We need a powered walking aid for rehab clinics: an exoskeleton worn over clothes that drives both hips and both knees of people with weak or partly paralysed legs, plus a wheeled stand to hang it on between sessions. One set gets shared by patients from 1.6 to 1.8 m tall and up to 70 kg, so a therapist must be able to refit it with one hex key. We'd build 40 a year, and I want parts and labour under €9,000 a set.

Each driven joint should give 25 N m at peak, 15 N m continuously and 250°/s. The machine has to know how hard it's pushing, to about 1 N m, and the joints must still move by hand with the power off. Hips: 25° back to 105° forward. Knees: straight to 90°, never past straight. Legs also need 10° inward and 20° outward, ankles 30° each way. The ankle stop has to take 88 N m, which is the patient's whole weight on the toes. Keep each drive under 75 mm thick so the arms swing past, and the worn part to 12.5 kg. It should run two hours at 100 W on a 25.2 V battery, because that's what our chargers take, and the battery has to be changeable on the stand. The patient needs a stop within reach, and no single fault may keep the motors live.

The stand has to roll through an 800 mm doorway and not tip when someone pushes its top with 30 N. It's all indoor use. Our shop mills, turns, cuts gears, grinds, folds and welds, and prints plastics. Around us we have the usual foundries, moulders, heat treaters, sewing rooms, board assemblers and catalogue suppliers.

# The design

**What the patient asks of the machine**

Hip-to-knee and knee-to-ankle lengths are each about 0.245 of body height. For 1.6 to 1.8 m that is roughly 390 to 440 mm, so both links must adjust. There are two load cases. The drives put 25 N m into each joint. The patient's weight on the toes, 70 kg × 9.81 × 0.128 m, puts 88 N m into the ankle stop, and everything from the sole up to the shin cuff must carry it.

**One flat drive, used four times**

Hips and knees ask for the same torque, so one drive serves all four. That makes 160 a year of each gear and housing instead of two batches of 80, which helps the price.

A motor on the joint's own axis would be the simplest layout. But the motor unit is 26 mm long and would stand on a lid 36 mm above the housing face. With the 15 mm inner cover and 2 mm of outer cover that comes to 79 mm, over the limit of 75. So the four shafts lie in a row, at 0, 44, 82.4 and 115.4 mm from the joint. The drive is then 68 mm thick at the motor bump.

A worm gear would give the ratio in fewer parts, but it resists being turned from the joint. Strain-wave gears are compact, but four bought units a set press hard on €9,000. Three spur pairs win: 120/12 × 72/24 × 95/15 = 190.

The motor is a bought frameless 40 × 8 mm type of 0.1 N m at 10,000 rpm:

- Continuous torque: 0.1 × 190 × 0.93 = 17.7 N m.
- Speed: 10,000 / 190 = 52.6 rpm, or 315°/s.
- Peak: the driver allows 7.7 A against 5.4 A rated, which gives 25 N m.

At peak the last pair carries 25 / 0.038 = 660 N on an 8 mm face, so its teeth are case-hardened 16MnCr5. The output hub runs in two bearings 28 mm apart. From the gear, the larger takes about 500 N of its 2.9 kN.

**Feeling the push**

A spring between the second and third gear pairs turns torque into an angle, which two magnetic encoders read. It also softens knocks from the ground.

It is a spiral of 2.5 × 8 mm flat wire with 342 mm working. Its rate is E·b·t³ / 12L = 6.4 N m/rad, or about 255 at the joint. One count of a 14-bit encoder is then 255 × 2π / 16,384 = 0.1 N m. A helical spring of equal rate and stress needs 4.4 mm wire and about four coils at 45 mm diameter, so 23 mm of height instead of 8. That would lift the lid and the motor on it past 75 mm.

At rated torque the wire bends to 2.79 N m / 8.33 mm³ = 335 MPa. Curvature and side force raise this to an estimated 420. Just past peak torque a dog on the spring wheel meets the hub, and it carries the joint on if the spring breaks.

**Stops that don't rely on software**

A lug on each housing runs in a slot of the output arm. Metal meets metal at −30° and 120° on the hip, and at 0° and 100° on the knee. At peak torque the flank sees 25 N m / 30.5 mm / 22 mm² = 37 MPa. Rubber buffers soften the last 2°. Under each hip drive an 8 mm pin lets the leg swing 15° in and 25° out.

**Fitting many patients**

The upper thigh bar slides in a channel of the lower one and sets from 380 to 450 mm in 10 mm steps, held by a cam lever and one M5 screw. The channel's lips carry the moment, so the screw only keeps the length. The shank slides out from 388 mm by up to 68 mm under a cam lever. The pelvis widens by 40 mm a side on M5 screws that take the same 3 mm key. Cuffs are rolled 7075 bands closed by hook-and-loop straps.

**Standing on the toes**

The ankle stands 70 mm further in than the knee drive's inner face, so the strut must step inward. One 8 mm rod would see 88 N m / 50.3 mm³ = 1,750 MPa, and the hardened steel yields at about 1,100. Two rods 16 mm apart turn the moment into push and pull of at most 88 / 0.016 = 5.5 kN, against cross pins good for 11.2 kN. Bending in their crank is estimated at 440 MPa. The 20 × 6 mm 7075 shank bar sees 225 MPa beside its slot.

At the ankle, hardened stirrup shoulders meet the fork's roof with 88 / 0.012 = 7.3 kN on 50 mm², or 147 MPa.

**Power, wiring and the stop**

A battery on a thigh would have to be swung at every step, so it rides in the backpack with controller and drivers. It holds 25.2 V × 9 Ah = 227 Wh.

Two relays in series feed the motors. Each has its own contact of the stop button and its own watchdog. The button sits at the patient's right side, and the hip drive's motor bump stands 5 mm further out and guards it.

One screened loom runs to each drive. The knee looms hang in a loop behind the hip, with slack for full flexion. Sockets stand on the back plate, so the pack's case lifts off without unplugging a drive.

**Made forty at a time**

Forty sets won't repay moulds. Covers are printed in PA12 with 1.8 mm walls and pressed-in threads. Housings are milled from 6061 with every lower bearing seat cut in one set-up, so the shafts stay parallel. Arms and brackets are laser-cut and bent where a plate will do. Motors, bearings, drivers, buckles, castors and battery are bought.

**The stand**

A U-shaped base of 40 mm square steel tube lets the legs hang between its rails and puts two castors ahead of the robot's centre of mass. A plain foot under the post would leave the load ahead of its wheels. Most of the frame's 8.5 kg stands at the back, so without ballast it would tip backward at 8.5 kg × 9.81 × 0.11 m / 1.235 m = 7 N at best, pushed at the hooks' tips. A steel bar of 40 × 80 × 280 mm is therefore welded outside each rail, toward the front. The two add 14 kg and bring the empty stand's centre of mass midway between front and rear castors. Two hooks carry the pack's crossbar, and about 155 mm behind the pack leaves room to change the battery.

**Putting it together**

Output hub and pinion shaft go into the housing first. The motor wheel overlaps the rotor's nose bearing by 2.3 mm, so lay shaft and rotor are meshed outside and lowered together. Spring and lid follow, then motor can and encoders. Legs, pack and harness are built separately; the harness is screwed to the pack, and the legs are pinned on at the hips. A worn sandal is changed through holes in its sole.

**Check against the brief**

- Continuous 15 N m, 250°/s: met by calculation, with 17.7 and 315. Heat in the closed cover is to be tested.
- Peak 25 N m: not shown, since 7.7 A gives just that at an assumed efficiency of 0.93. It must be measured, and the current limit raised if it falls short.
- Torque known to 1 N m: to be tested. A count is 0.1 N m, but play in the last pair is worth about 0.7 N m when the torque reverses. And 1 N m is only 0.22° at the joint, so the encoders' own error must be calibrated out.
- Moved by hand without power: no brake or worm; effort to be tested.
- Joint ranges: met, with hip −30 to 120°, knee 0 to 100°, sideways 15° inward (with the other leg out of the way) and 25° outward, ankle ±35°.
- Ankle stop, 88 N m: to be tested. The rods' crank and the stirrup's tab, estimated at 560 MPa, are the places to watch.
- Drive thickness: met, 68 mm.
- Worn mass of 12.5 kg: missed, at an estimated 14.3 kg. Four drives of about 1.2 kg are the largest share. Housings, gears and 8 mm bars weigh about 3.4 kg together; pocketing them would shed perhaps 0.5 kg, and their stresses must be worked out again. Do you accept the remaining 13.8 kg, or must drives and frame be designed anew?
- Two hours at 100 W from 25.2 V: met with a new battery, 2.27 h, or 2.04 h down to 10% charge. At 88% of its capacity it lasts two hours only if run flat, so it must be replaced by then, or at 98% if the last 10% of charge is to stay in reserve. Battery change on the stand: met, with 155 mm of room for a battery 60 mm deep.
- 1.6 to 1.8 m with one hex key: met, as both links span the 390 to 440 mm needed and their screws take the 3 mm key.
- Patient of 70 kg: open until the ankle stop has passed its test.
- Stop within reach: to be tried with patients. The button stands 145 mm above the right hip's axis and 154 mm behind it, and must move forward if they can't reach it. No single fault: two channels provided, to be proved by fault tests. But a stop in mid-step lets a weak patient's knees give way. So the manual allows walking only in an overhead safety harness, hung from the room, that bears body and machine and catches both before the knees fold. Its fit under the pack's straps is to be tested.
- 800 mm doorway: met, about 682 mm with the castors turned outward.
- Tipping at 30 N: met by calculation when empty. With the castors turned the worst way it takes 22.5 kg × 9.81 × 0.183 m / 1.235 m = 33 N forward or backward, and with 0.22 m to the side 39 N. With the robot on, to be tested, estimated at 36.8 kg × 9.81 × 0.15 m / 1.235 m = 44 N.
- €9,000: not costed; quotes and shop hours must be added up before release. The common drive, spur gears and covers made without moulds serve it.

Known weak spots:

- The spring swings close to its estimated endurance of 435 MPa, and peak torque takes it past that, to about 595. Peening would raise the endurance to about 560; the wire's life under peaks must still be worked out.
- The press fits of the pinion and output bearings are light and may creep, so they need a retaining compound.
- At the longest leg setting the level soles clear the floor by only about 8 mm on the stand, and the heels touch it when the toes are raised, so the legs are shortened before hanging.
- The stand's hooks and post need their edges broken by hand.

The model that follows still lacks the lighter parts, and it doesn't show the overhead safety harness, which is separate equipment. The trial with the overhead harness holds up its release, as do the other open points above; the weight does too, unless you accept it.

design.py (build123d, millimetres) builds the pieces and their assembly, and ends with product, the parts list, where each made piece names the folder of its shop programs. Its other words: bodies: what moves as one, the first standing still; joins: how the copies of a body hold; joints: a tree, each at 0 in the pose drawn; stops: copies that meet at the end of a range; couples: gears, screws, belts and cables; cables: drawn only; order: each copy with the way it comes from, and how far; show: about six seconds of the product at work; bends: pressed aside as the other moves; yearly: how many are made in a year; spec: the ratings, loads, sizes and flows of such a product; drives: what moves each axis; tools: tool points with their payload; tolerances: datums, sizes and fits that matter, by piece. Part 1 of 5:

FILE: design.py
"""Hip and knee exoskeleton with four series elastic drives, hanging on its display stand. It faces -y; its left leg is at +x."""
import functools
import math

from build123d import *


# ---- Skeleton
SIDES = (1, -1)  # left, right
HIP_Z, THIGH, SHANK, ANKLE_H = 997, 380, 388, 84  # drawn at the shortest; the thigh sets to 450, the shank to 456
HIP_X, KNEE_X = 203, 188  # from the middle to the inner face of a drive's housing
HIP_LEAN = 30  # the hip drives lean back
HINGE_DROP, HINGE_OUT = 70, 4  # abduction pin, from the hip axis and from the housing's inner face
HIP_RANGE, ABDUCTION_RANGE, KNEE_RANGE, ANKLE_RANGE = (-30, 120), (-15, 25), (0, 100), (-35, 35)  # metal meets metal at each end, the knee at straight
ANKLE_POSE = 11
ANKLE_LOAD = 88  # N m on the ankle's stop, with the wearer's whole weight on the toes; strut, ankle and sole are sized for it
KNEE_Z = HIP_Z - THIGH
ANKLE_Z = KNEE_Z - SHANK

# ---- Threads and bearings
PITCH = {2: 0.4, 3: 0.5, 4: 0.7, 5: 0.8, 8: 1.25}
CLEAR = {2: 2.2, 3: 3.4, 4: 4.5, 5: 5.5}
SINK = {d: 2.24 * d for d in (3, 4)}  # countersinks for ISO 10642
BEARINGS = {623: (3, 10, 4), 686: (6, 13, 5), 688: (8, 16, 5), 6802: (15, 24, 5), 6806: (30, 42, 7)}
LEAD_IN, END_PLAY, PINION_TIGHT = 0.3, 0.15, 0.01
# Each bearing is tight on one ring and slides on the other: it keeps its clearance, and no press force passes through its balls.
TIGHT_JOURNAL = {number: bore + (0.01 if bore > 18 else 0.005) for number, (bore, _, _) in BEARINGS.items()}  # k5
SLIDING_JOURNAL = {number: bore - 0.005 for number, (bore, _, _) in BEARINGS.items()}  # g5
TIGHT_SEAT = {number: outside - 0.01 for number, (_, outside, _) in BEARINGS.items()}  # N7
SLIDING_SEAT = {number: outside + 0.01 for number, (_, outside, _) in BEARINGS.items()}  # H7
M3_BLIND, M4_BLIND, M5_BLIND, DOWEL_DEPTH = (7, 8.5), (7.5, 9.6), (9, 11.5), 6  # depth of thread, and of drill

# ---- Drive. Its own frame: z along the joint, outward from the housing's inner face; y toward the motor.
# Gears as (module, teeth, shift): 95/15 x 72/24 x 120/12 = 190 to 1
OUTPUT_GEAR, OUTPUT_PINION = (0.8, 95, -0.3), (0.8, 15, 0.3)
SPRING_WHEEL, LAY_PINION = (0.8, 72, 0), (0.8, 24, 0)
MOTOR_WHEEL, MOTOR_PINION = (0.5, 120, -0.35), (0.5, 12, 0.35)
BACKLASH = 0.05
SPRING_Y = OUTPUT_GEAR[0] * (OUTPUT_GEAR[1] + OUTPUT_PINION[1]) / 2
LAY_Y = SPRING_Y + SPRING_WHEEL[0] * (SPRING_WHEEL[1] + LAY_PINION[1]) / 2
MOTOR_Y = LAY_Y + MOTOR_WHEEL[0] * (MOTOR_WHEEL[1] + MOTOR_PINION[1]) / 2
ROOMS = [(0, 40), (SPRING_Y, 31), (LAY_Y, 32), (MOTOR_Y, 23.5)]  # gear case: y and radius of each bay
CASE_WALL, FLOOR, SEAT_Z, SPINE_Z, LID_Z, LID_T = 2.5, 3, 8, 10, 30, 6
LID_TOP = LID_Z + LID_T
SPINE_W, SPINE_STEP, MILL_R = 28, 55, 5.5
LOW_BEARINGS = [(0, 6806, SLIDING_SEAT), (SPRING_Y, 688, SLIDING_SEAT), (LAY_Y, 686, SLIDING_SEAT), (MOTOR_Y, 623, SLIDING_SEAT)]
BOSS_D, BOSS_BORE, BOSS_RISE = 24, 19, 2  # the lid stands back over the spring wheel's bearing
LID_BEARINGS = [(0, LID_Z, 6802, SLIDING_SEAT), (SPRING_Y, LID_Z + BOSS_RISE, 686, TIGHT_SEAT), (LAY_Y, LID_Z, 686, SLIDING_SEAT)]
LID_SCREWS = [(s * x, y) for x, y in ((22, -37.5), (34.5, 27), (31.5, 101)) for s in SIDES]
LID_DOWELS = [(43.5, 0), (-35.5, LAY_Y - 2)]
LINK_W, LINK_T, LINK_SINK, LINK_START = 30, 8, 1, 52  # the bar that carries a drive, and its groove
LINK_SCREWS = [(s * 9, y) for y in (62, 124) for s in SIDES]
COVER_SCREWS = [(s * 36.5, y) for y in (60, 138) for s in SIDES]
LEAD_HOLES, LEAD_HOLE_D = [(s * 25, 147) for s in SIDES], 6
TAB_Y, TAB_T, TAB_W, TAB_H, GLAND_Z, GLAND_HOLE = 154, 2.5, 22, 23, 12.5, 12.3
LOOM_D, LEAD_D = 6, 4
STOP_SPAN, STOP_W, STOP_CORNER, STOP_Z, SLOT_SPAN, SLOT_CORNER = (21.5, 34.5), 14, 2, -6.5, (21, 35.4), 2.3  # the housing's stop lug, and its slot in the arm
BUFFER_D, BUFFER_T, BUFFER_R, BUFFER_PROUD, GUARD_BORE, GUARD_T = 7, 5, 26, 1, 34, 1
HUB_FLANGE_D, HUB_PILOT_D, SPIGOT_D = 58, 26, 10
GEAR_Z, WEB_Z, GEAR_TOP, GEAR_RIM_D, GEAR_PCD, ARM_PCD, RIM_FILLET = 9, 13.5, 17, 66, 50, 21, 1
PINION_Z, LAY_PINION_Z, MOTOR_WHEEL_Z, MOTOR_PINION_Z, SPRING_WHEEL_Z = (8.5, 17.5), (26, 29.5), (11, 15), (10.5, 15.5), (26, 29.5)
HEX_AF, HEX_PLAY = 7, 0.025
SPRING_Z, SPRING_W, SPRING_T, SPRING_TURNS = 17.7, 8, 2.5, (25, 29, 33, 37, 41, 46.5)  # diameters of its half turns
TANG_X, TANG_R, TANGS, TANG_HOOK, TANG_SLOT = 4, 6.5, (6, (24, 28)), (4.5, 35), 2.6
ARBOR_D, ARBOR_AT, ANCHOR_SPAN, ANCHOR_ANGLE, WHEEL_BEARING_Z = 20, (-1.3, -1.5), (20.6, 27.5), 36, 26.5
DOG_SPAN, DOG_ANGLE, DOG_AT, DOG_H, WIND_UP = (6.5, 9), 34, 110, 3.3, 38  # the wheel's dog, and the spring's twist at which it meets the hub
WHEEL_HOLES, WHEEL_HOLE_D, WHEEL_HOLE_R = 6, 14, 18
STATOR_D, STATOR_BORE, STATOR_Z, STACK, WINDING, ROTOR_BORE, AIR_GAP = 40, 25.5, 22, 8, 3.6, 17, 0.4
CAN_D, CAN_Z, CAN_TOP, CAN_FLANGE_D, CAN_FLANGE_T, CAN_PCD, CAN_BEARING_Z, CAN_LEAD_R, CAN_LEAD_D = 44, 19, 45, 58, 2.5, 51, 38, 16, 5
ENCODER_L, ENCODER_W, ENCODER_T, ENCODER_HOLES = 35, 21, 1, [(-14.5, 0), (14.5, 0)]
MAGNET_D, MAGNET_T, MAGNET_GAP = 6, 2.5, 0.5

# ---- Drive covers
COVER_WALL, SEAM_Z, INNER_Z = 1.8, 3, -15
LOBE_R, LOBE_EDGE_Z, LOBE_CROWN_Z = 50, 41, 43.5
BODY_W, BODY_Y, BODY_Z, BODY_R, NECK_W = 90, (46, 168), 42, 12, 83
BUMP_R, BUMP_Z = 31.5, 53
CHIMNEY_W, CHIMNEY_Y = 38, (178, 188)  # hip, knee
BADGE_L, BADGE_W, BADGE_T, BADGE_Y, BADGE_Z = 80, 13, 1, 100, 17

# ---- Leg. Side frames: z outward, y up; on the left leg x points back.
ARM_Z, ARM_T, DISC_D = -7, 6, 78
FORK_W, FORK_GAP, FORK_R, FORK_ROOT, FORK_PLAY, TONGUE_W = 40, 18.2, 11, 12, 0.2, 16
FORK_RELIEFS, RELIEF_D = [(s * (FORK_GAP / 2 - 2.5) - FORK_PLAY / 2, FORK_ROOT - HINGE_DROP - 2.5) for s in SIDES], 7.5  # drilled corners
PIVOT_D, PIN_HEAD_D, PIN_SLOT, BUSH_SEAT, TONGUE_ROOT, TONGUE_R = 8, 15, 1.5, 10, 18, 3
HINGE_PACK, ANKLE_PACK = 5.7, 1.55  # disc springs as fitted
UPPER_BAR_END, LOWER_BAR_END, ADJUST_STEP = 197, 305, 10
LOCK_SCREWS, LOCK_INSERT_D, LEVER_TURN = (236, 266, 296), 8, 25  # above the knee; lever and screw move up one place for a long thigh
CHANNEL_W, CHANNEL_FROM, CHANNEL_H, CHANNEL_PLAY = 37, 202, 4, 0.1
THIGH_CLIP = (9, -129)
KNEE_BEND, SHANK_LEAN, KNEE_BEND_R, TAIL_L = 100, 12, 63, 108  # the shank leans inward from here down; 7075-T6 is bent over ten thicknesses
SHANK_CLIP = (0, -62)
BAR_W, BAR_T, BAR_CORNER, BAR_SPAN = 20, 6, 2.5, (6, 175)  # spans run down the shank from the bend
GUIDE_W, GUIDE_SPAN, GUIDE_FLOOR, GUIDE_FACE, GUIDE_SCREW, LEVER_AT = 28, (12, 112), 6, 57, 99, 80
BAR_SLOT = (12, GUIDE_SCREW)
CLAMP_W, CLAMP_T, CLAMP_SPAN, CLAMP_SCREWS, ROD_SEAT = 30, 16, (160, 196), [(-5, 167), (5, 167)], 16
ROD_D, ROD_SPACING, ROD_R, ROD_CRANK, ROD_RUNS = 8, 16, 25, 26, (45, 20)
ROD_PIN, ROD_PIN_AT = 4, 7  # hole for an ISO 8752 pin, and its place from each end of a rod
HEAD_W, HEAD_T, HEAD_TOP, HEAD_ROOF, ANKLE_HEAD_D, THRUST_WASHER, ANKLE_PAD_T = 34, 17, 35, 12.5, 13, (8.2, 24, 0.5), 3
STIRRUP_T, STIRRUP_W, STIRRUP_R, STIRRUP_TAB, SHOULDER_FROM = 5, 36, 12.5, 47, 7

# ---- Cuffs, as (corner radius, flat across, pad height)
CUFFS = {"upper": (72, 27, 84), "lower": (62, 29, 72), "shin": (54, 25, 80)}
CUFF_NAMES = {"upper": "Upper thigh", "lower": "Lower thigh", "shin": "Shin"}
UPPER_CUFF_Y, LOWER_CUFF_Y, SPACER_T = 236, 95, 12  # above the knee
BAND_T, BAND_W, BAND_FLAT, BAND_AHEAD, CUFF_SCREW, CUFF_RIVET = 4, 50, 43, 31, 10, (6, 15)
STRAP_T, STRAP_W, STRAP_LAP, PAD_T, PAD_WRAP = 2, 50, 12, 8, 45
TAPE_T, TAPE_WRAP, STRAP_TAIL, LINER_TIP = 1, 60, 70, 8  # angles of the hook tape and of the strap's end on the band's back
CUFF_PLATE, SIDE_PAD_T = (22, 46, 4), 4
CUFF_WEDGE, WEDGE_FOOT = (16, 21, 20), 4

# ---- Sandal. Its own frame: y back, z up from the tread, the ankle above the origin.
# It is 290 x 100 inside, 78 at the heel, for feet of 236 to 282; two straps draw a short foot back against the heel counter.
TOE_Y, ARCH_Y, HEEL_Y = -223, -20, 79
BALL_HALF, HEEL_HALF, ARCH_FLARE, TOE_L, TOE_TAPER = 56, 45, 30, 48, 10
TREAD_T, MIDSOLE_T, STIFFENER_T, FOOTBED_T, UPPER_T, SOLE_R = 5, 20, 5, 4, 3, 16
CUP_FLOOR, CUP_WALL = 7, 3  # the foot stands in the sole's cup, 63 under the ankle's pin
LASTING, LASTING_R = 30, 4.5  # each strap is turned under the stiffener so far
FOOT_IN = 54  # from the ankle head to the middle of the foot
FOOT_SCREWS, FOOT_SCREW_WAY = [(x, y) for x in (0, 26) for y in (-10, 10)], 11  # they are reached through the sole, so a worn sandal is changed
FOOT_STRAPS, ROOT_W, CROWN_W = {"toe": (-153, 54), "middle": (-109, 70), "instep": (-65, 90)}, 43, 25  # y and height
QUARTER_EDGES = [(0, 0, 54), (0.2, 0, 51), (0.36, 7, 44), (0.5, 7, 40)]  # heel counter, from its middle: share of its length, lower and upper edge
SOLE_SENSORS = (-116, 42)
POD_X, POD_Y, POD_W, POD_L, POD_H, POD_SCREW, POD_NECK = 72, -40, 24, 46, 18, 16, 16
TOE_BREAK = -89  # ahead of this the sole bends with the toes

# ---- Pelvis and pack. The pack's frame: z back from the back plate, y up from the crossbar.
PACK_Y, PACK_Z = 125, 1184  # the back pad stands 102 behind the hips' axis, and sets from 92 to 122
PACK_OUTLINE = [(70, 128), (130, 60), (130, -75), (70, -185)]
PLATE_T, PACK_DEPTH, PACK_WALL, PACK_BEVEL = 3, 72, 2.5, 10
CROSSBAR_L, CROSSBAR_H, CROSSBAR_T, GROOVE_FROM = 350, 50, 14, 85
PELVIC_W, PELVIC_T, PELVIC_R, PELVIC_FRONT, PELVIC_END = 40, 8, 16, 77, 98
WIDTH_SCREWS = (148, 168)
MOUNT_SPAN, MOUNT_ROWS, MOUNT_COLUMNS, MOUNT_CLIP = (67, 182), (-11, 11), range(75, 126, ADJUST_STEP), 174
MOUNT_SCREWS = [(y, dz) for y in MOUNT_COLUMNS[1:4:2] for dz in MOUNT_ROWS]
CROSSBAR_SCREWS = [(s * 74, y) for s in SIDES for y in (-14, 14)]
PACK_SCREWS = [(s * x, y) for x, y in ((62, 121), (114, 67), (118, -84), (62, -178)) for s in SIDES]
DRIVER_SIZE, DRIVER_X, DRIVER_Y, DRIVER_HOLE = (55, 40, 15), (-88, -30, 30, 88), -48, 23.5
BATTERY_SIZE, BATTERY_Y, CRADLE_WALL, MAT_T = (135, 70, 60), -112, 2.5, 2
CRADLE_SCREWS = [(s * 50, BATTERY_Y + y) for s in SIDES for y in (-22, 22)]
DOOR_SCREWS, DOOR_T = [(s * 82, -92) for s in SIDES], 2
BATTERY_SOCKET, FINGER_ROOM = (-44, BATTERY_Y + BATTERY_SIZE[1] / 2, 52), (26, 16)  # room above and below the battery
CASE_SEAT, VENT_Y = 5, (95, -26)
BOARD_T, BOARD_R, CLINCH_HOLE = 1.6, 2, 4.2
POWER_BOARD, POWER_HOLES, POWER_LIFT = (170, 50), [(s * 80, y) for s in SIDES for y in (-20, 20)], 6
SENSOR_BOARD, SENSOR_Y, SENSOR_HOLES, SENSOR_LIFT, CONTROLLER_LIFT = (130, 70), 68, [(s * 60, y) for s in SIDES for y in (-30, 30)], 7, 20
PANEL_X, PANEL_Y, PANEL_W, PANEL_H, PANEL_R, PANEL_FOOT, SOCKET_Z, SOCKET_D = 127, 43, 26, 61, 4, 34, (22, 48), 18
PANEL_SCREW, STOP_CLIP = (6, 7), (72, 42.5)
STOP_BOX, STOP_BOX_AT, STOP_BOX_R, BUTTON_Y, SWITCH_Y = (44, 124, 36), (154, 103, 21), 6, 42, -43  # at the wearer's right side, behind the hip drive
STOP_BOX_SCREWS, STOP_LID_SCREWS, STOP_LEADS = [(145, 177), (159, 177)], [(s * 16.5, y) for y in (25, -29) for s in SIDES], [(0, 25), (0, -3)]
KEYS_Y, GAUGE, GAUGE_Y = (10, -15), (31, 20, 5), -2  # start key and mode key; the battery's gauge, in the box's rear face

# ---- Harness
BACK_PAD_T, PAD_WINDOW, SPINE_PAD, PAD_WINDOW_Y = 20, (76, 116), (62, 102), 15
SHOULDER_T, WEB_T, WEB_W, WEB_R = 5, 1.5, 25, 6
SHOULDER_Y, WEB_X, WEB_TAIL, WEB_SCREW = 112, 80, 30, 12  # screwed to the back plate, in a notch of the pad
SHOULDER_PATH = [BACK_PAD_T - WEB_R - WEB_T / 2, (35, 40), 75, (150, 50), 56, (90, 50)]
SHOULDER_EDGES = [(0, 44, 90), (38, 52, 102), (113, 72, 126), (178, 96, 148), (243, 114, 162), (299, 114, 158), (378, 92, 132)]  # along, inner x, outer x
LOCK_AT, LOCK_PITCH, LOCK_BAR, LOCK_SIZE, WEB_SPARE, BINDING_W = 16, 12, 4, 35, 155, 7
BELT_T, BELT_Z, STERNUM_Z, STERNUM_SAG = 5, 1092, 1112, 72
HANGER_W, HANGER_END, HANGER_FOOT, HANGER_BEND = 50, 96, 22, (4, 45)  # the webbing that holds the belt on the back plate
BELT_SCREWS, BELT_SCREW_WAY, NUT_HOLE = [(s * 82, BELT_Z - PACK_Z + y) for s in SIDES for y in (13, -13)], 13, 5.4  # in the pack's frame
TAIL_W, TAIL_LAP, TAIL_GAP = 38, 30, 14
BELT_HALF = [106, (68, 90), 34, (56, 74), 60]
BELT_EDGES = [(0, -45, 45), (106, -52, 44), (215, -76, 12), (280, -110, -36), (335, -156, -98), (380, -172, -128)]  # from the spine: lower and upper edge

# ---- Stand
TUBE, TUBE_WALL, TUBE_R = 40, 2, 4
RAIL_X, RAIL_FRONT, POST_Y, CORNER, BASE_Z, POST_TOP = 260, -115, 380, 62, 122, 1125
FRONT_CASTOR, REAR_CASTOR, CASTOR_SWIVEL = 23, 26, (180, 90, 310, 265)  # along a rail, and along a corner
HOOK_X, HOOK_T, HOOK_PLAY, YOKE_L, POST_VENT, RIVNUT_HOLE = 136, 5, 0.8, 300, (30, 0), 13
HOOK_WALL, FRONT_HORN, REAR_HORN = 48, (-15, 76), (35, 56)  # the notch opens ahead above its wall, and behind from its floor
BALLAST, BALLAST_Y = (40, 280, 80), 40  # a bar outside each rail, and its middle


# ---- Small helpers
UP = (Align.CENTER, Align.CENTER, Align.MIN)
DOWN = (Align.CENTER, Align.CENTER, Align.MAX)


def polar(radius, angle):
    return radius * math.cos(math.radians(angle)), radius * math.sin(math.radians(angle))


def level(z):
    return Plane.XY.offset(z)


def bores(points, d, z0, z1):
    """Cuts round holes along z in the part that is being built."""
    with Locations(*[(x, y, z0) for x, y in points]):
        Cylinder(d / 2, z1 - z0, align=UP, mode=Mode.SUBTRACT)


def blind_threads(points, d, depths, z, way=-1):
    for size, depth in zip((d, d - PITCH[d]), depths):
        bores(points, size, *sorted((z, z + way * depth)))


def dowel_holes(points, d, z, way=-1):
    """Reamed; the drill goes a little deeper."""
    for size, depth in ((d, DOWEL_DEPTH), (d - 0.2, DOWEL_DEPTH + 0.6)):
        bores(points, size, *sorted((z, z + way * depth)))


def posts(points, d, z0, z1):
    with Locations(*[(x, y, z0) for x, y in points]):
        Cylinder(d / 2, z1 - z0, align=UP)


def sinks(points, d, z, down=True):
    """90 degree countersinks of diameter d at the face z."""
    with Locations(*[Location((x, y, z), (180 * down, 0, 0)) for x, y in points]):
        Cone(d / 2, d / 2 - min(2.6, d / 3), min(2.6, d / 3), align=UP, mode=Mode.SUBTRACT)


def stepped(steps, end, hollow=False):
    """Half outline (r, z) through steps of (z from, diameter); the edges that lead are chamfered."""
    points, way = [], -1 if hollow else 1
    for k, (z0, d) in enumerate(steps):
        z1 = steps[k + 1][0] if k + 1 < len(steps) else end
        for z, other, along in ((z0, k - 1, 1), (z1, k + 1, -1)):
            stands = way * (d - steps[other][1]) if 0 <= other < len(steps) else 9
            broken = stands > 0.9 and z1 - z0 > 0.9
            points += [(d / 2 - way * LEAD_IN, z), (d / 2, z + along * LEAD_IN)][::along] if broken else [(d / 2, z)]
    return points


def turned(outer, inner=None):
    """A body of revolution about z between an outer and an inner half outline."""
    inner = inner or [(0, outer[0][1]), (0, outer[-1][1])]
    with BuildPart() as part:
        with BuildSketch(Plane.XZ):
            Polygon(*outer, *inner[::-1], align=None)
        revolve(axis=Axis.Z)
    return part.part


def tip_d(gear):
    module, teeth, shift = gear
    return module * (teeth + 2 + 2 * shift)


def cut_teeth(gear, z0, z1):
    """Hobs the blank that is being built: 20 degree involutes, one tooth on +x."""
    module, teeth, shift = gear
    pressure, pitch_r = math.radians(20), module * teeth / 2
    base, root, tip = pitch_r * math.cos(pressure), pitch_r + module * (shift - 1.25), tip_d(gear) / 2
    involute = lambda a: math.tan(a) - a
    half = (module * (math.pi / 2 + 2 * shift * math.tan(pressure)) - BACKLASH) / (2 * pitch_r) + involute(pressure)
    flank = [(r, math.degrees(half - involute(math.acos(min(base / r, 1))))) for r in (root + (tip - root) * k / 4 for k in range(5))]
    rising, falling = [polar(r, -a) for r, a in flank], [polar(r, a) for r, a in flank[::-1]]
    with BuildLine(mode=Mode.PRIVATE) as tooth:
        Spline(*rising)
        ThreePointArc(rising[-1], (tip, 0), falling[0])
        Spline(*falling)
        Line(falling[-1], polar(root, 360 / teeth - flank[0][1]))
    outline = Wire([edge.rotate(Axis.Z, 360 * k / teeth) for k in range(teeth) for edge in tooth.edges()])
    with BuildSketch(level(z0), mode=Mode.PRIVATE) as rim:
        Circle(tip + 1)
        Circle(root - 0.1, mode=Mode.SUBTRACT)
    extrude(rim.sketch, amount=z1 - z0, mode=Mode.SUBTRACT)
    extrude(level(z0) * Face(outline, [Wire.make_circle(root - 0.2)]), amount=z1 - z0, dir=(0, 0, 1))


def run_of(step):
    return step[0] * math.radians(abs(step[1])) if isinstance(step, tuple) else step


def length_of(path):
    return sum(map(run_of, path))


def station(path, s):
    """The frame at length s along a path of straights and (radius, angle) bends, which starts along x and bends toward z."""
    frame = Location()
    for step in path:
        run = min(s, run_of(step))
        if isinstance(step, tuple):
            radius = math.copysign(step[0], step[1])
            frame = frame * Pos(0, 0, radius) * Rot(0, -math.degrees(run / radius), 0) * Pos(0, 0, -radius)
        else:
            frame = frame * Pos(run, 0, 0)
        s -= run
    return frame


def edge_slope(rows, k, i):
    """An edge leaves a parallel stretch without a kink."""
    before, here, after = rows[max(k - 1, 0)], rows[k], rows[min(k + 1, len(rows) - 1)]
    parallel = any(row is not here and row[i] == here[i] for row in (before, after))
    return 0 if parallel else (after[i] - before[i]) / (after[0] - before[0])


def edges_at(rows, s):
    """Both edges of a strip at length s, on smooth curves through rows of (s, edge, edge)."""
    k = max([0] + [i for i, row in enumerate(rows[:-1]) if row[0] <= s])
    a, b = rows[k], rows[k + 1]
    h = b[0] - a[0]
    t = (s - a[0]) / h
    return [(1 + 2 * t) * (1 - t) ** 2 * a[i] + t * t * (3 - 2 * t) * b[i] + h * t * (1 - t) * ((1 - t) * edge_slope(rows, k, i) - t * edge_slope(rows, k + 1, i)) for i in (1, 2)]


def strip(path, thickness, width):
    """Sheet bent along a path; width is a number, or rows for edges_at."""
    ends = [length_of(path[:k]) for k in range(len(path) + 1)]
    with BuildPart() as part:
        if isinstance(width, list):
            for step, a, b in zip(path, ends, ends[1:]):
                count = max(6, round((b - a) / 8), round(abs(step[1]) / 12) if isinstance(step, tuple) else 0)
                cuts = [(station(path, s), *edges_at(width, s)) for s in (a + (b - a) * k / count for k in range(count + 1))]
                loft([Face(Wire.make_polygon([(at * Pos(0, y, z * thickness / 2)).position for y, z in ((lo, -1), (hi, -1), (hi, 1), (lo, 1))])) for at, lo, hi in cuts])
        else:
            spot = lambda s, side: tuple((station(path, s) * Pos(0, 0, side * thickness / 2)).position)[::2]
            with BuildSketch(Plane.XZ):
                with BuildLine():
                    for step, a, b in zip(path, ends, ends[1:]):
                        for side in SIDES:
                            if isinstance(step, tuple):
                                ThreePointArc(spot(a, side), spot((a + b) / 2, side), spot(b, side))
                            else:
                                Line(spot(a, side), spot(b, side))
                    for s in (0, ends[-1]):
                        Line(spot(s, 1), spot(s, -1))
                make_face()
            extrude(amount=width / 2, both=True)
    return part.part


def other_side(rows):
    return [(s, -b, -a) for s, a, b in rows]


def other_hand(piece, about=Plane.YZ):
    with BuildPart() as part:
        add(piece)
        mirror(about=about, mode=Mode.REPLACE)
    return part.part


def slab(sketch, thickness):
    with BuildPart() as part:
        extrude(sketch, amount=thickness, dir=(0, 0, 1))
    return part.part


# ---- Drive covers
def cover_body(inset):
    """The outer cover's skin, or with inset its room: crowned lobe, waist, upper body and motor bump."""
    base = SEAM_Z - inset
    with BuildPart() as lobe:
        with BuildSketch(Plane.XZ) as half:
            with BuildLine():
                Polyline((0, LOBE_CROWN_Z - inset), (0, base), (LOBE_R - inset, base), (LOBE_R - inset, LOBE_EDGE_Z - inset))
                TangentArc((0, LOBE_CROWN_Z - inset), (LOBE_R - inset, LOBE_EDGE_Z - inset), tangent=(1, 0))
            make_face()
            fillet(half.vertices().group_by(Axis.X)[-1].sort_by(Axis.Y)[-1], 7 - inset)
        revolve(axis=Axis.Z)
    with BuildPart() as upper:
        with BuildSketch(Plane.YZ) as side:
            with Locations((BODY_Y[0] + inset, base)):
                Rectangle(BODY_Y[1] - BODY_Y[0] - 2 * inset, BODY_Z - inset - base, align=Align.MIN)
            fillet(side.vertices().group_by(Axis.Y)[-1], 21 - inset)
        extrude(amount=BODY_W / 2 - inset, both=True)
        fillet([e for f in upper.faces().filter_by(Axis.X) for e in f.edges() if e.center().Z > base + 1], BODY_R - inset)
    with BuildPart() as waist:
        with Locations((0, 46, base)):
            Box(NECK_W - 2 * inset, 60, LOBE_EDGE_Z - inset - base, align=UP)
        fillet(waist.edges().filter_by(Axis.Y).group_by(Axis.Z)[-1], 8 - inset)
    with BuildPart() as body:
        add(upper.part)
        with Locations((0, MOTOR_Y, BODY_Z - inset)):
            Cone(BUMP_R - inset, BUMP_R - 2 - inset, BUMP_Z - BODY_Z, align=UP)
        fillet(body.edges().group_by(Axis.Z)[-1], 4 - inset)
        add(waist.part)
        add(lobe.part, rotation=(0, 0, -90))
    return body.part


def badge_plane(depth=0):
    return Plane((-BODY_W / 2 + depth, BADGE_Y, BADGE_Z), x_dir=(0, 1, 0), z_dir=(-1, 0, 0))


@functools.cache
def make_outer_cover_left():
    with BuildPart() as cover:
        add(cover_body(0))
        add(cover_body(COVER_WALL), mode=Mode.SUBTRACT)
        with BuildSketch(level(SEAM_Z)):  # bosses for the inserts
            with Locations(*[(math.copysign(abs(x) + 1.5, x), y) for x, y in COVER_SCREWS]):
                RectangleRounded(12, 9, 2)
        extrude(amount=10)
        bores(COVER_SCREWS, 4, SEAM_Z, SEAM_Z + 6)
        with BuildSketch(badge_plane(COVER_WALL + 0.8)):  # the wall is thicker behind the badge
            SlotOverall(BADGE_L + 4, BADGE_W + 4)
        extrude(amount=1.2)
        with BuildSketch(badge_plane(BADGE_T)):
            SlotOverall(BADGE_L + 0.8, BADGE_W + 0.8)
        extrude(amount=BADGE_T, mode=Mode.SUBTRACT)
        with BuildSketch(Plane.XZ.offset(-BODY_Y[1])):  # notch for the loom's gland
            with Locations((0, GLAND_Z - 10)):
                SlotCenterToCenter(20, 18, rotation=90)
        extrude(amount=5, mode=Mode.SUBTRACT)
    return cover.part


def make_outer_cover_right():
    return other_hand(make_outer_cover_left())


def inner_cover(knee):
    middle, length = sum(BODY_Y) / 2, BODY_Y[1] - BODY_Y[0]
    rim = SEAM_Z - 0.5
    with BuildPart() as cover:
        with BuildSketch(level(INNER_Z)):
            with Locations((0, middle)):
                RectangleRounded(BODY_W, length, BODY_R)
        extrude(amount=rim - INNER_Z)
        fillet(cover.edges().group_by(Axis.Z)[0], 5)
        with BuildSketch(Plane.XZ.offset(-CHIMNEY_Y[knee])) as chimney:  # sleeve round the link bar
            with Locations((0, rim)):
                Rectangle(CHIMNEY_W, rim + 11, align=(Align.CENTER, Align.MAX))
            fillet(chimney.vertices().group_by(Axis.Y)[0], 4)
        extrude(amount=CHIMNEY_Y[knee] - BODY_Y[1] + 1.5)
        with BuildPart(mode=Mode.SUBTRACT) as room:
            with BuildSketch(level(INNER_Z + COVER_WALL)):
                with Locations((0, middle)):
                    RectangleRounded(BODY_W - 2 * COVER_WALL, length - 2 * COVER_WALL, BODY_R - COVER_WALL)
            extrude(amount=20)
            fillet(room.edges().group_by(Axis.Z)[0], 5 - COVER_WALL)
        with Locations((0, BODY_Y[0], -0.4)):  # the housing's floor passes here
            Box(BODY_W + 2, 2 * BODY_R, 5, align=UP, mode=Mode.SUBTRACT)
        with Locations((0, BODY_Y[1], ARM_Z - 0.5)):
            Box(LINK_W + 1, 50, 15, align=UP, mode=Mode.SUBTRACT)
        posts(COVER_SCREWS, 10, INNER_Z + 1, 0)
        bores(COVER_SCREWS, 6.8, INNER_Z, -3)
        bores(COVER_SCREWS, 3.6, -3, 0)
        if knee:
            with BuildSketch(level(INNER_Z)):  # window for the cuff's spacer
                with Locations((0, LOWER_CUFF_Y)):
                    RectangleRounded(LINK_W - 3, BAND_W - 3, 4.5)
            extrude(amount=3, mode=Mode.SUBTRACT)
            with Locations(*[(x, BODY_Y[0], INNER_Z + 2.5) for x, _ in LEAD_HOLES]):  # way out for the foot lead
                Box(6, 12, 15, align=UP, mode=Mode.SUBTRACT)
    return cover.part


def make_hip_inner_cover():
    return inner_cover(False)


def make_knee_inner_cover():
    return inner_cover(True)


def make_badge():
    with BuildSketch() as outline:
        SlotOverall(BADGE_L, BADGE_W)
    return slab(outline.sketch, BADGE_T)


# ---- Output arms and thigh
def arm_holes(lean):
    """The spring pin and the five screws that join an arm to its hub."""
    ring = [polar(ARM_PCD / 2, -90 - lean + 60 * k) for k in range(6)]
    return ring[:1], ring[1:]


HIP_STOPS, KNEE_STOPS = [90 - HIP_LEAN + a for a in HIP_RANGE], [90 - a for a in KNEE_RANGE[::-1]]  # where the lug stands in a left arm at the ends of the range
BUFFER_SEAT = BUFFER_D + 0.1


def beside_lug(angle, radius, aside):
    return tuple(Vector(radius, aside).rotate(Axis.Z, angle))[:2]


def buffer_seats(ends):
    return [beside_lug(angle, BUFFER_R, -s * ((STOP_W + BUFFER_D) / 2 - BUFFER_PROUD)) for s, angle in zip(SIDES, ends)]


def stop_slot(ends):
    """Its flat ends meet the lug's flanks on 22 mm2: 37 MPa at the drive's peak, 90 under a wearer who sits on the stop with 60 N m."""
    first, last = ends
    with BuildSketch() as slot:
        Circle(SLOT_SPAN[1])
        Circle(SLOT_SPAN[0], mode=Mode.SUBTRACT)
        Polygon(*[beside_lug(first, r, -STOP_W / 2) for r in (10, DISC_D)], polar(DISC_D, (first + last) / 2), *[beside_lug(last, r, STOP_W / 2) for r in (DISC_D, 10)], (0, 0), align=None, mode=Mode.INTERSECT)
        corners = [v for angle, s in ((first, -1), (last, 1)) for v in slot.vertices() if abs(Vector(v).rotate(Axis.Z, -angle).Y - s * STOP_W / 2) < 0.001]
        fillet(corners, SLOT_CORNER)
    return slot.sketch


@functools.cache
def make_hip_arm_left():
    dowel, screws = arm_holes(HIP_LEAN)
    root = -HINGE_DROP + FORK_ROOT
    with BuildPart() as arm:
        with BuildSketch(level(ARM_Z)) as plate:
            Circle(DISC_D / 2)
            Rectangle(FORK_W, HINGE_DROP, align=(Align.CENTER, Align.MAX))
            fillet([v for v in plate.vertices() if -HINGE_DROP + 1 < v.Y < -1], 12)
            add(stop_slot(HIP_STOPS), mode=Mode.SUBTRACT)
        extrude(amount=ARM_T)
        bores(buffer_seats(HIP_STOPS), BUFFER_SEAT, ARM_Z, 0)
        with BuildSketch(Plane.YZ):  # fork of the abduction hinge
            with Locations((-HINGE_DROP, HINGE_OUT)):
                Circle(FORK_R)
                Rectangle(FORK_ROOT + 6, 2 * FORK_R, align=(Align.MIN, Align.CENTER))
        extrude(amount=FORK_W / 2, both=True)
        with BuildSketch(level(ARM_Z)):
            with Locations((-FORK_PLAY / 2, root)):  # the tongue is drawn against the rear cheek
                Rectangle(FORK_GAP, 30, align=(Align.CENTER, Align.MAX))
            with Locations(*FORK_RELIEFS):
                Circle(RELIEF_D / 2)
        extrude(amount=2 * FORK_R, mode=Mode.SUBTRACT)
        with Locations(Location((0, -HINGE_DROP, HINGE_OUT), (0, 90, 0))):
            Cylinder(PIVOT_D / 2, FORK_W, mode=Mode.SUBTRACT)
            Cylinder(PIN_HEAD_D / 2, FORK_W, align=DOWN, mode=Mode.SUBTRACT)
        bores([(0, 0)], SPIGOT_D, ARM_Z, 0)
        bores(dowel, 4, ARM_Z, 0)
        bores(screws, CLEAR[4], ARM_Z, 0)
    return arm.part


def make_hip_arm_right():
    return other_hand(make_hip_arm_left())


def make_slot_guard():
    """Keeps fingers and clothes out of an arm's stop slot."""
    return make_ring(GUARD_BORE, DISC_D - 1, GUARD_T)


def make_stop_buffer():
    """Softens the last 2 degrees."""
    with BuildSketch() as outline:
        Circle(BUFFER_D / 2)
    return slab(outline.sketch, BUFFER_T)


HINGE_PIN_END = FORK_W / 2 + HINGE_PACK
HINGE_PIN = stepped([(-FORK_W / 2, PIN_HEAD_D - 0.04), ((FORK_PLAY - FORK_GAP) / 2, PIVOT_D - 0.04)], HINGE_PIN_END)


def pivot_pin(profile):
    """Screw and washer seat hard on its end, while a screwdriver holds its head; so its length sets the force of the disc springs."""
    with BuildPart() as pin:
        add(turned(profile))
        blind_threads([(0, 0)], 5, M5_BLIND, profile[-1][1])
        with Locations((0, 0, profile[0][1])):
            Box(2 * PIN_HEAD_D, PIN_SLOT, PIN_SLOT, align=UP, mode=Mode.SUBTRACT)
    return pin.part


def make_hinge_pin():
    """1940 N take the play out of the hinge, at 20 MPa on the bushes' flanges."""
    return pivot_pin(HINGE_PIN)


UPPER_BAR_Z = KNEE_X + LINK_SINK - HIP_X  # its inner face, in the hip's frame
THIGH_CLIP_TAPS = [(s * THIGH_CLIP[0], THIGH_CLIP[1]) for s in SIDES]
ADJUST_HOLES = [(0, LOCK_SCREWS[1] - THIGH - ADJUST_STEP * k) for k in range(8)]


def make_upper_thigh_bar():
    inner, outer = UPPER_BAR_Z - HINGE_OUT, UPPER_BAR_Z + LINK_T - HINGE_OUT
    end = HINGE_DROP - UPPER_BAR_END
    stop = lambda across, angle: tuple(Vector(across, FORK_ROOT).rotate(Axis.Z, -angle))[:2]  # faces that meet the fork's root
    inward, outward = ABDUCTION_RANGE
    with BuildPart() as bar:
        with BuildSketch(Plane((0, -HINGE_DROP, HINGE_OUT), x_dir=(0, 0, 1), z_dir=(-1, 0, 0))) as side:
            Polygon((inner, end), (outer, end), (outer, -30), (11, -7), stop(10, outward), stop(3, outward), (1, FORK_ROOT - 1), stop(-3, inward), stop(-10, inward), (inner, -18), align=None)
            fillet([v for v in side.vertices() if -31 < v.Y < -6], 10)
        extrude(amount=LINK_W / 2, both=True)
        with BuildSketch(level(UPPER_BAR_Z)):  # the tongue
            with Locations(*[(s * (TONGUE_W / 2 + 10), -HINGE_DROP - TONGUE_ROOT) for s in SIDES]):
                RectangleRounded(20, 46, TONGUE_R, align=(Align.CENTER, Align.MIN))
        extrude(amount=40, mode=Mode.SUBTRACT)
        with Locations(Location((0, -HINGE_DROP, HINGE_OUT), (0, 90, 0))):
            Cylinder(BUSH_SEAT / 2, LINK_W, mode=Mode.SUBTRACT)
        bores(ADJUST_HOLES, CLEAR[5], UPPER_BAR_Z, UPPER_BAR_Z + LINK_T)
        bores(THIGH_CLIP_TAPS, 4, UPPER_BAR_Z, UPPER_BAR_Z + LINK_T)
    return bar.part


CUFF_TAPS = [(0, y + s * CUFF_SCREW) for y in (UPPER_CUFF_Y, LOWER_CUFF_Y) for s in SIDES]


def make_lower_thigh_bar():
    """The lips of its channel take the drives' moment from the upper bar; lever and screw only keep the length."""
    half = [(LINK_W / 2, LINK_START), (LINK_W / 2, CHANNEL_FROM - 12), (CHANNEL_W / 2, CHANNEL_FROM - 2), (CHANNEL_W / 2, LOWER_BAR_END)]
    with BuildPart() as bar:
        with BuildSketch(level(ARM_Z)) as outline:
            Polygon(*half, *[(-x, y) for x, y in half[::-1]], align=None)
            fillet([v for v in outline.vertices() if LINK_START < v.Y < CHANNEL_FROM], 8)
            fillet(outline.vertices().group_by(Axis.Y)[0], 4)
        extrude(amount=LINK_T)
        with BuildSketch(level(LINK_SINK)):
            with Locations((0, (CHANNEL_FROM + LOWER_BAR_END) / 2)):
                Rectangle(CHANNEL_W, LOWER_BAR_END - CHANNEL_FROM)
                Rectangle(LINK_W + CHANNEL_PLAY, LOWER_BAR_END, mode=Mode.SUBTRACT)
        extrude(amount=CHANNEL_H)
        bores(LINK_SCREWS, CLEAR[5], ARM_Z, LINK_SINK)
        bores([(0, y) for y in LOCK_SCREWS], LOCK_INSERT_D, ARM_Z, LINK_SINK)
        bores(CUFF_TAPS, 4, ARM_Z, LINK_SINK)
    return bar.part


def make_cuff_spacer():
    with BuildSketch() as outline:
        RectangleRounded(LINK_W - 4, BAND_W - 4, 4)
        with GridLocations(0, 2 * CUFF_SCREW, 1, 2):
            Circle(CLEAR[4] / 2, mode=Mode.SUBTRACT)
    return slab(outline.sketch, SPACER_T)


# ---- Shank. Its frame stands in the knee arm's bend and leans with the strut.
SHANK_FRAME = Pos(0, -KNEE_BEND, ARM_Z + ARM_T / 2) * Rot(SHANK_LEAN, 0, 0)
BEND_SETBACK = KNEE_BEND_R * math.tan(math.radians(SHANK_LEAN / 2))
KNEE_ARM_PATH = [(KNEE_BEND_R, -SHANK_LEAN), TAIL_L - BEND_SETBACK]
BAR_Z = -ARM_T / 2 - BAR_T  # the shank bar's inner face


def knee_arm_head():
    """The flat part of the knee arm, above its bend."""
    with BuildSketch() as head:
        Circle(DISC_D / 2)
        Polygon((-22, 0), (-BAR_W / 2, 20 - KNEE_BEND), (-BAR_W / 2, BEND_SETBACK - KNEE_BEND), (BAR_W / 2, BEND_SETBACK - KNEE_BEND), (BAR_W / 2, 20 - KNEE_BEND), (22, 0), align=None)
        fillet([v for v in head.vertices() if -DISC_D / 2 < v.Y < -1], 15)
        add(stop_slot(KNEE_STOPS), mode=Mode.SUBTRACT)
        with Locations(*buffer_seats(KNEE_STOPS)):
            Circle(BUFFER_SEAT / 2, mode=Mode.SUBTRACT)
    return head.sketch


@functools.cache
def make_knee_arm_left():
    dowel, screws = arm_holes(0)
    with BuildPart() as arm:
        extrude(level(ARM_Z) * knee_arm_head(), amount=ARM_T, dir=(0, 0, 1))
        add(Location((0, BEND_SETBACK - KNEE_BEND, ARM_Z + ARM_T / 2), (0, 0, -90)) * strip(KNEE_ARM_PATH, ARM_T, BAR_W))
        bores([(0, 0)], SPIGOT_D, ARM_Z, 0)
        bores(dowel + [SHANK_CLIP], 4, ARM_Z, 0)
        bores(screws, CLEAR[4], ARM_Z, 0)
        with Locations(*[SHANK_FRAME * Pos(0, -t) for t in (GUIDE_SCREW, LEVER_AT)]):
            Cylinder(CLEAR[5] / 2, ARM_T + 2, mode=Mode.SUBTRACT)
    return arm.part


def make_knee_arm_right():
    return other_hand(make_knee_arm_left())


def make_shank_bar():
    with BuildPart() as bar:
        with BuildSketch(level(BAR_Z)):
            with Locations((0, -sum(BAR_SPAN) / 2)):
                RectangleRounded(BAR_W, BAR_SPAN[1] - BAR_SPAN[0], BAR_CORNER)
            with Locations((0, -sum(BAR_SLOT) / 2)):  # sets the shank's length
                SlotCenterToCenter(BAR_SLOT[1] - BAR_SLOT[0], CLEAR[5], rotation=90, mode=Mode.SUBTRACT)
        extrude(amount=BAR_T)
        bores([(x, -t) for x, t in CLAMP_SCREWS], CLEAR[4], BAR_Z, 0)
    return bar.part


GUIDE_HEEL = (-GUIDE_SPAN[1], BAR_Z - GUIDE_FLOOR)
CUFF_SEAT = Pos(0, *GUIDE_HEEL) * Rot(-SHANK_LEAN, 0, 0) * Pos(0, GUIDE_FACE - BAND_W / 2 - 1, 0)  # upright face for the shin cuff


def make_shank_guide():
    """A channel round arm and bar; the lever draws it up, and so squeezes the bar against the arm. The second screw is locked at a sliding fit."""
    crest = tuple((CUFF_SEAT * Pos(0, BAND_W / 2 + 1, 0)).position)[1:]
    with BuildPart() as guide:
        with BuildSketch(Plane.YZ):
            Polygon(GUIDE_HEEL, crest, (-GUIDE_SPAN[0], GUIDE_HEEL[1] + 2), (-GUIDE_SPAN[0], 2), (-GUIDE_SPAN[1], 2), align=None)
        extrude(amount=GUIDE_W / 2, both=True)
        with Locations((0, -sum(GUIDE_SPAN) / 2, BAR_Z)):
            Box(BAR_W + 0.5, 120, 20, align=UP, mode=Mode.SUBTRACT)
        bores([(0, -GUIDE_SCREW), (0, -LEVER_AT)], 5, -30, 0)
        with Locations(*[CUFF_SEAT * Pos(0, s * CUFF_SCREW) for s in SIDES]):
            Cylinder(2, 18, align=UP, mode=Mode.SUBTRACT)
    return guide.part


ROD_Z = BAR_Z + BAR_T / 2
ROD_BORE, CLAMP_PIN, HEAD_PIN = ROD_D + 0.1, ROD_SEAT - CLAMP_SPAN[1] - ROD_PIN_AT, HEAD_TOP - ROD_SEAT + ROD_PIN_AT  # seats of the rods, and places of their cross pins
ROD_X = [s * ROD_SPACING / 2 for s in SIDES]
CLAMP_Z = ARM_T / 2 - CLAMP_T


def make_rod_clamp():
    with BuildPart() as clamp:
        with BuildSketch(level(CLAMP_Z)):
            with Locations((0, -sum(CLAMP_SPAN) / 2)):
                RectangleRounded(CLAMP_W, CLAMP_SPAN[1] - CLAMP_SPAN[0], 1.5)
        extrude(amount=CLAMP_T)
        with BuildSketch(level(CLAMP_Z)):  # the bar's end and edges bear in this pocket, and share the strut's moment with the screws
            with Locations((0, -BAR_SPAN[1])):
                RectangleRounded(BAR_W + CHANNEL_PLAY, CLAMP_W, BAR_CORNER, align=(Align.CENTER, Align.MIN))
        extrude(amount=CLAMP_T - ARM_T, mode=Mode.SUBTRACT)
        with Locations(*[Location((x, -CLAMP_SPAN[1], ROD_Z), (-90, 0, 0)) for x in ROD_X]):
            Cylinder(ROD_BORE / 2, ROD_SEAT, align=UP, mode=Mode.SUBTRACT)
        bores([(x, -t) for x, t in CLAMP_SCREWS], 4, -4, 4)
        bores([(x, CLAMP_PIN) for x in ROD_X], ROD_PIN, CLAMP_Z, 4)
    return clamp.part


ROD_START = SHANK_FRAME * Location((0, ROD_SEAT - CLAMP_SPAN[1], ROD_Z), (0, 0, -90))
ROD_UPPER = [ROD_RUNS[0], (ROD_R, SHANK_LEAN - ROD_CRANK), ROD_RUNS[1], (ROD_R, ROD_CRANK)]
ROD_PLUMB = (ROD_START * station(ROD_UPPER, length_of(ROD_UPPER))).position
ROD_PATH = ROD_UPPER + [SHANK + ROD_PLUMB.Y - HEAD_TOP + ROD_SEAT]
ANKLE_X = KNEE_X + ROD_PLUMB.Z


def wire_form(path, section):
    """A section (a sketch) swept along a path of straights and bends."""
    with BuildPart() as wire:
        for k, step in enumerate(path):
            start = station(path, length_of(path[:k]))
            face = start * (Plane.YZ * section)
            if isinstance(step, tuple):
                way = math.copysign(1, step[1])
                revolve(face, Axis((start * Pos(0, 0, way * step[0])).position, (0, -way, 0)), abs(step[1]))
            else:
                extrude(face, amount=step, dir=start.x_axis.direction)
    return wire.part


ROD_HOLES = [station(ROD_PATH, s) for s in (ROD_PIN_AT, length_of(ROD_PATH) - ROD_PIN_AT)]


def make_ankle_rod():
    """Bonded and cross-pinned at both ends. The ankle's load pulls it with 4.7 kN (a pin bears 11.2), and bends it to 440 MPa (it yields at 1100)."""
    with BuildSketch() as section:
        Circle(ROD_D / 2)
    with BuildPart() as rod:
        add(wire_form(ROD_PATH, section.sketch))
        with Locations(*ROD_HOLES):
            Cylinder(ROD_PIN / 2, ROD_D + 1, mode=Mode.SUBTRACT)
    return rod.part


HEAD_SLOT = STIRRUP_T + 2 * THRUST_WASHER[2]
HEAD_CHEEKS = (-HEAD_SLOT / 2 - FORK_PLAY, HEAD_SLOT / 2)  # the stirrup is drawn against the outer one

def make_ankle_head():
    """A fork: its cheeks take the sole's roll, 140 MPa at 18 N m, and its roof is the stop."""
    with BuildPart() as head:
        with BuildSketch():
            Circle(HEAD_W / 2)
            Rectangle(HEAD_W, HEAD_TOP, align=(Align.CENTER, Align.MIN))
        extrude(amount=HEAD_T / 2, both=True)
        with Locations((0, HEAD_ROOF, HEAD_CHEEKS[0])):
            Box(HEAD_W, HEAD_W, HEAD_SLOT + FORK_PLAY, align=(Align.CENTER, Align.MAX, Align.MIN), mode=Mode.SUBTRACT)
        with Locations(*[Location((x, HEAD_TOP, 0), (90, 0, 0)) for x in ROD_X]):
            Cylinder(ROD_BORE / 2, ROD_SEAT, align=UP, mode=Mode.SUBTRACT)
        bores([(0, 0)], PIVOT_D, 0, HEAD_T)
        bores([(0, 0)], ANKLE_HEAD_D, -HEAD_T, 0)
        bores([(x, HEAD_PIN) for x in ROD_X], ROD_PIN, -HEAD_T, HEAD_T)
    return head.part


def make_ankle_pad():
    return make_ring(ANKLE_HEAD_D + 1, HEAD_W - 1, ANKLE_PAD_T)


ANKLE_PIN_END = HEAD_T / 2 + ANKLE_PACK
ANKLE_PIN = stepped([(-HEAD_T / 2, ANKLE_HEAD_D - 0.04), (-HEAD_SLOT / 2, PIVOT_D - 0.04)], ANKLE_PIN_END)
STIFFENER_Z = TREAD_T + CUP_FLOOR
FOOTBED_Z = STIFFENER_Z + STIFFENER_T
STIRRUP_PATH = [ANKLE_H - STIFFENER_Z - STIRRUP_R, (STIRRUP_R + STIRRUP_T / 2, -90), STIRRUP_TAB]
STIRRUP_HOLES = [(y, STIFFENER_Z - STIRRUP_T - ANKLE_H, x - FOOT_IN) for x, y in FOOT_SCREWS]


def make_ankle_pin():
    """350 N take the play out of the ankle."""
    return pivot_pin(ANKLE_PIN)


def stirrup_head():
    """Under the ankle's load a shoulder meets the fork's roof with 7.3 kN on 10 x 5 mm, and the tab is twisted to 560 MPa (it yields at 1100)."""
    shoulder = [tuple(Vector(point).rotate(Axis.Z, ANKLE_RANGE[0]))[:2] for point in ((HEAD_W / 2 + 1, HEAD_ROOF), (SHOULDER_FROM, HEAD_ROOF), (0, HEAD_ROOF - 0.6))]
    half = [(STIRRUP_W / 2, -STIRRUP_PATH[0]), (STIRRUP_W / 2, -12), *shoulder]
    with BuildSketch() as head:
        Polygon(*half, *[(-x, y) for x, y in half[::-1]], align=None)
        Circle(HEAD_ROOF - 0.5)
    return head.sketch


def make_stirrup():
    with BuildPart() as stirrup:
        extrude(stirrup_head(), amount=STIRRUP_T / 2, both=True)
        add(Location((0, -STIRRUP_PATH[0], 0), (0, 0, -90)) * strip(STIRRUP_PATH[1:], STIRRUP_T, STIRRUP_W))
        bores([(0, 0)], BUSH_SEAT, -STIRRUP_T, STIRRUP_T)
        with Locations(*[Location(mouth, (90, 0, 0)) for mouth in STIRRUP_HOLES]):
            CounterSinkHole(CLEAR[4] / 2, SINK[4] / 2, STIRRUP_T, 90)
    return stirrup.part


# ---- Cuffs: a rolled band with a liner behind the limb, and a strap with a pad in front
# At rated torque the shin presses with 101 N, which bends the band to 55 MPa at the edge of its clamp plate (78 at peak; anodised, it endures 100).
# They close firmly on girths of 430 to 560 (upper thigh), 350 to 460 (lower thigh) and 300 to 400 (shin).
STRAP_LIFT, TAPE_LIFT, LINER_LIFT = (BAND_T + STRAP_T) / 2, (BAND_T + TAPE_T) / 2, (BAND_T + PAD_T) / 2


def band_path(cuff):
    radius, flat, _ = CUFFS[cuff]
    return [BAND_FLAT, (radius, 90), flat, (radius, 90)]


def strap_path(cuff):
    radius, flat, _ = CUFFS[cuff]
    return [STRAP_LAP, (radius + STRAP_LIFT, 90), flat + TAPE_T, (radius + STRAP_LIFT, 90), BAND_FLAT, (radius + STRAP_LIFT + TAPE_T, STRAP_TAIL)]


def tape_path(cuff):
    radius, flat, _ = CUFFS[cuff]
    return [(radius + TAPE_LIFT, TAPE_WRAP), flat, (radius + TAPE_LIFT, 90)]


def liner_path(cuff):
    radius, flat, _ = CUFFS[cuff]
    return [(radius - LINER_LIFT, 90), flat, (radius - LINER_LIFT, 90), LINER_TIP]


def pad_path(cuff):
    radius, flat, _ = CUFFS[cuff]
    wrap = (radius + (BAND_T - PAD_T) / 2, PAD_WRAP)
    return [wrap, flat + TAPE_T, wrap]


def pad_edges(cuff, path):
    run, half = length_of(path), CUFFS[cuff][2] / 2
    return [(run * share, drop - half, half - drop) for share, drop in ((0, 8), (0.2, 2.5), (0.5, 0), (0.8, 2.5), (1, 8))]


RIVET_HOLES = [(CUFF_RIVET[0], s * CUFF_RIVET[1]) for s in SIDES]
BAND_HOLES = [(BAND_AHEAD, s * CUFF_SCREW) for s in SIDES]
RIVET_HOLE = 3.2


def cuff_band(cuff):
    with BuildPart() as band:
        add(strip(band_path(cuff), BAND_T, BAND_W))
        bores(RIVET_HOLES, RIVET_HOLE, -BAND_T, BAND_T)
        bores(BAND_HOLES, CLEAR[4], -BAND_T, BAND_T)
    return band.part


def cuff_strap(cuff):
    """Loop-faced, bonded and riveted beside the strut. Its end is drawn round the band's back onto the hook tape, so a thinner limb gets more of it: 68 mm and 500 N at least."""
    with BuildPart() as strap:
        add(strip(strap_path(cuff), STRAP_T, STRAP_W))
        bores(RIVET_HOLES, RIVET_HOLE, -STRAP_T, STRAP_T)
    return strap.part


def cuff_pad(cuff):
    return strip(pad_path(cuff), PAD_T, pad_edges(cuff, pad_path(cuff)))


def cuff_liner(cuff):
    return strip(liner_path(cuff), PAD_T, pad_edges(cuff, liner_path(cuff)))


def hook_tape(cuff):
    return strip(tape_path(cuff), TAPE_T, BAND_W)


def cuff_plate_outline():
    with BuildSketch() as outline:
        with Locations((BAND_AHEAD, 0)):
            RectangleRounded(*CUFF_PLATE[:2], 4)
    return outline.sketch


def make_cuff_plate():
    """It clamps the band across its width, so that the holes lie outside the part that bends."""
    with BuildPart() as plate:
        extrude(cuff_plate_outline(), amount=CUFF_PLATE[2], dir=(0, 0, 1))
        bores(BAND_HOLES, CLEAR[4], 0, CUFF_PLATE[2])
        sinks(BAND_HOLES, SINK[4], CUFF_PLATE[2])
    return plate.part


def make_cuff_side_pad():
    """Covers plate, screws and rivets."""
    with BuildSketch() as outline:
        with Locations((BAND_FLAT / 2, 0)):
            RectangleRounded(BAND_FLAT, BAND_W + 6, 5)
        with Locations(*BAND_HOLES):
            Circle(CLEAR[4] / 2, mode=Mode.SUBTRACT)
    return slab(outline.sketch, SIDE_PAD_T)


def make_cuff_wedge():
    """Leads from the knee's cover up to the upper thigh cuff."""
    depth, height, width = CUFF_WEDGE
    with BuildSketch() as outline:
        Polygon((0, 0), (0, -height), (WEDGE_FOOT, -height), (depth, -2), (depth, 0), align=None)
    return slab(outline.sketch, width)


def make_upper_thigh_band():
    return cuff_band("upper")


def make_upper_thigh_strap():
    return cuff_strap("upper")


def make_upper_thigh_pad():
    return cuff_pad("upper")


def make_upper_thigh_liner():
    return cuff_liner("upper")


def make_lower_thigh_band():
    return cuff_band("lower")


def make_lower_thigh_strap():
    return cuff_strap("lower")


def make_lower_thigh_pad():
    return cuff_pad("lower")


def make_lower_thigh_liner():
    return cuff_liner("lower")


def make_shin_band():
    return cuff_band("shin")


def make_shin_strap():
    return cuff_strap("shin")


def make_shin_pad():
    return cuff_pad("shin")


def make_shin_liner():
    return cuff_liner("shin")


# ---- Sandal
FLARE_L = (BALL_HALF - HEEL_HALF) / math.sin(math.radians(ARCH_FLARE))
TOE_HALF = BALL_HALF - TOE_L * math.tan(math.radians(TOE_TAPER))


def sole_outline(inset=0):
    half = [(TOE_HALF, TOE_Y), (BALL_HALF, TOE_Y + TOE_L), (BALL_HALF, ARCH_Y - polar(FLARE_L, ARCH_FLARE)[0]), (HEEL_HALF, ARCH_Y), (HEEL_HALF, HEEL_Y - HEEL_HALF)]
    with BuildSketch() as outline:
        Polygon(*half, *[(-x, y) for x, y in half[::-1]], align=None)
        fillet([v for v in outline.vertices() if v.Y < 0], SOLE_R)
        with Locations((0, HEEL_Y - HEEL_HALF)):
            Circle(HEEL_HALF)
        if inset:
            offset(amount=-inset)
    return outline.sketch


def make_tread():
    """It is turned over for the right foot."""
    with BuildSketch() as outline:
        add(sole_outline(0.8))
        with Locations(*FOOT_SCREWS):
            Circle(FOOT_SCREW_WAY / 2, mode=Mode.SUBTRACT)
    return slab(outline.sketch, TREAD_T)


@functools.cache
def make_midsole_left():
    with BuildPart() as sole:
        extrude(sole_outline(), amount=MIDSOLE_T, dir=(0, 0, 1))
        extrude(level(CUP_FLOOR) * sole_outline(CUP_WALL), amount=MIDSOLE_T, dir=(0, 0, 1), mode=Mode.SUBTRACT)
        with Locations((0, POD_Y - 1, CUP_FLOOR)):  # the wall is open for the stirrup and the sensor box's ear
            Box(POD_X, STIRRUP_W / 2 + 1.5 - POD_Y, MIDSOLE_T, align=Align.MIN, mode=Mode.SUBTRACT)
        with BuildSketch(level(CUP_FLOOR)):  # channel for the stirrup
            with Locations((FOOT_IN, 0)):
                RectangleRounded(2 * (STIRRUP_PATH[1][0] + STIRRUP_TAB + MILL_R), STIRRUP_W + 1, MILL_R)
        extrude(amount=-STIRRUP_T, mode=Mode.SUBTRACT)
        with BuildSketch(level(CUP_FLOOR)):  # beds for the straps' turned ends
            first, last = FOOT_STRAPS["toe"][0], FOOT_STRAPS["instep"][0]
            outer, inner = BALL_HALF - CUP_WALL - 0.7, LASTED_X - LASTING - 1
            with Locations(*[(s * (outer + inner) / 2, (first + last) / 2) for s in SIDES]):
                RectangleRounded(outer - inner, last - first + ROOT_W + 6, MILL_R)
        extrude(amount=-UPPER_T, mode=Mode.SUBTRACT)
        bores(FOOT_SCREWS, FOOT_SCREW_WAY, 0, CUP_FLOOR)
    return sole.part


def make_midsole_right():
    return other_hand(make_midsole_left())


POD_SCREWS = [(POD_X, POD_Y + s * POD_SCREW) for s in SIDES]
UPPER_INSET, INSOLE_INSET = CUP_WALL + UPPER_T / 2, CUP_WALL + UPPER_T + 0.5
LASTED_X = BALL_HALF - UPPER_INSET - LASTING_R


def insole_outline(toes):
    """The part ahead of the toes' break, or that behind it."""
    with BuildSketch() as outline:
        add(sole_outline(INSOLE_INSET))
        with Locations((0, TOE_BREAK)):
            Rectangle(2 * LASTED_X, 200, align=(Align.CENTER, Align.MAX if toes else Align.MIN), mode=Mode.INTERSECT)
    return outline.sketch


def make_toe_filler():
    return slab(insole_outline(True), STIFFENER_T)  # insole felt


def stiffener_outline():
    with BuildSketch() as outline:
        add(insole_outline(False))
        with Locations((POD_X, POD_Y)):  # ear under the sensor box
            RectangleRounded(POD_W, POD_L, 5)
            Rectangle(POD_X, POD_NECK, align=(Align.MAX, Align.MIN))
    return outline.sketch


def make_sole_stiffener():
    """The ankle's load bends it to 270 MPa at the stirrup's edge (it yields at 500)."""
    with BuildPart() as plate:
        extrude(stiffener_outline(), amount=STIFFENER_T, dir=(0, 0, 1))
        bores(FOOT_SCREWS, 4, 0, STIFFENER_T)
        bores(POD_SCREWS, CLEAR[3], 0, STIFFENER_T)
    return plate.part


def make_footbed():
    return slab(sole_outline(INSOLE_INSET), FOOTBED_T)
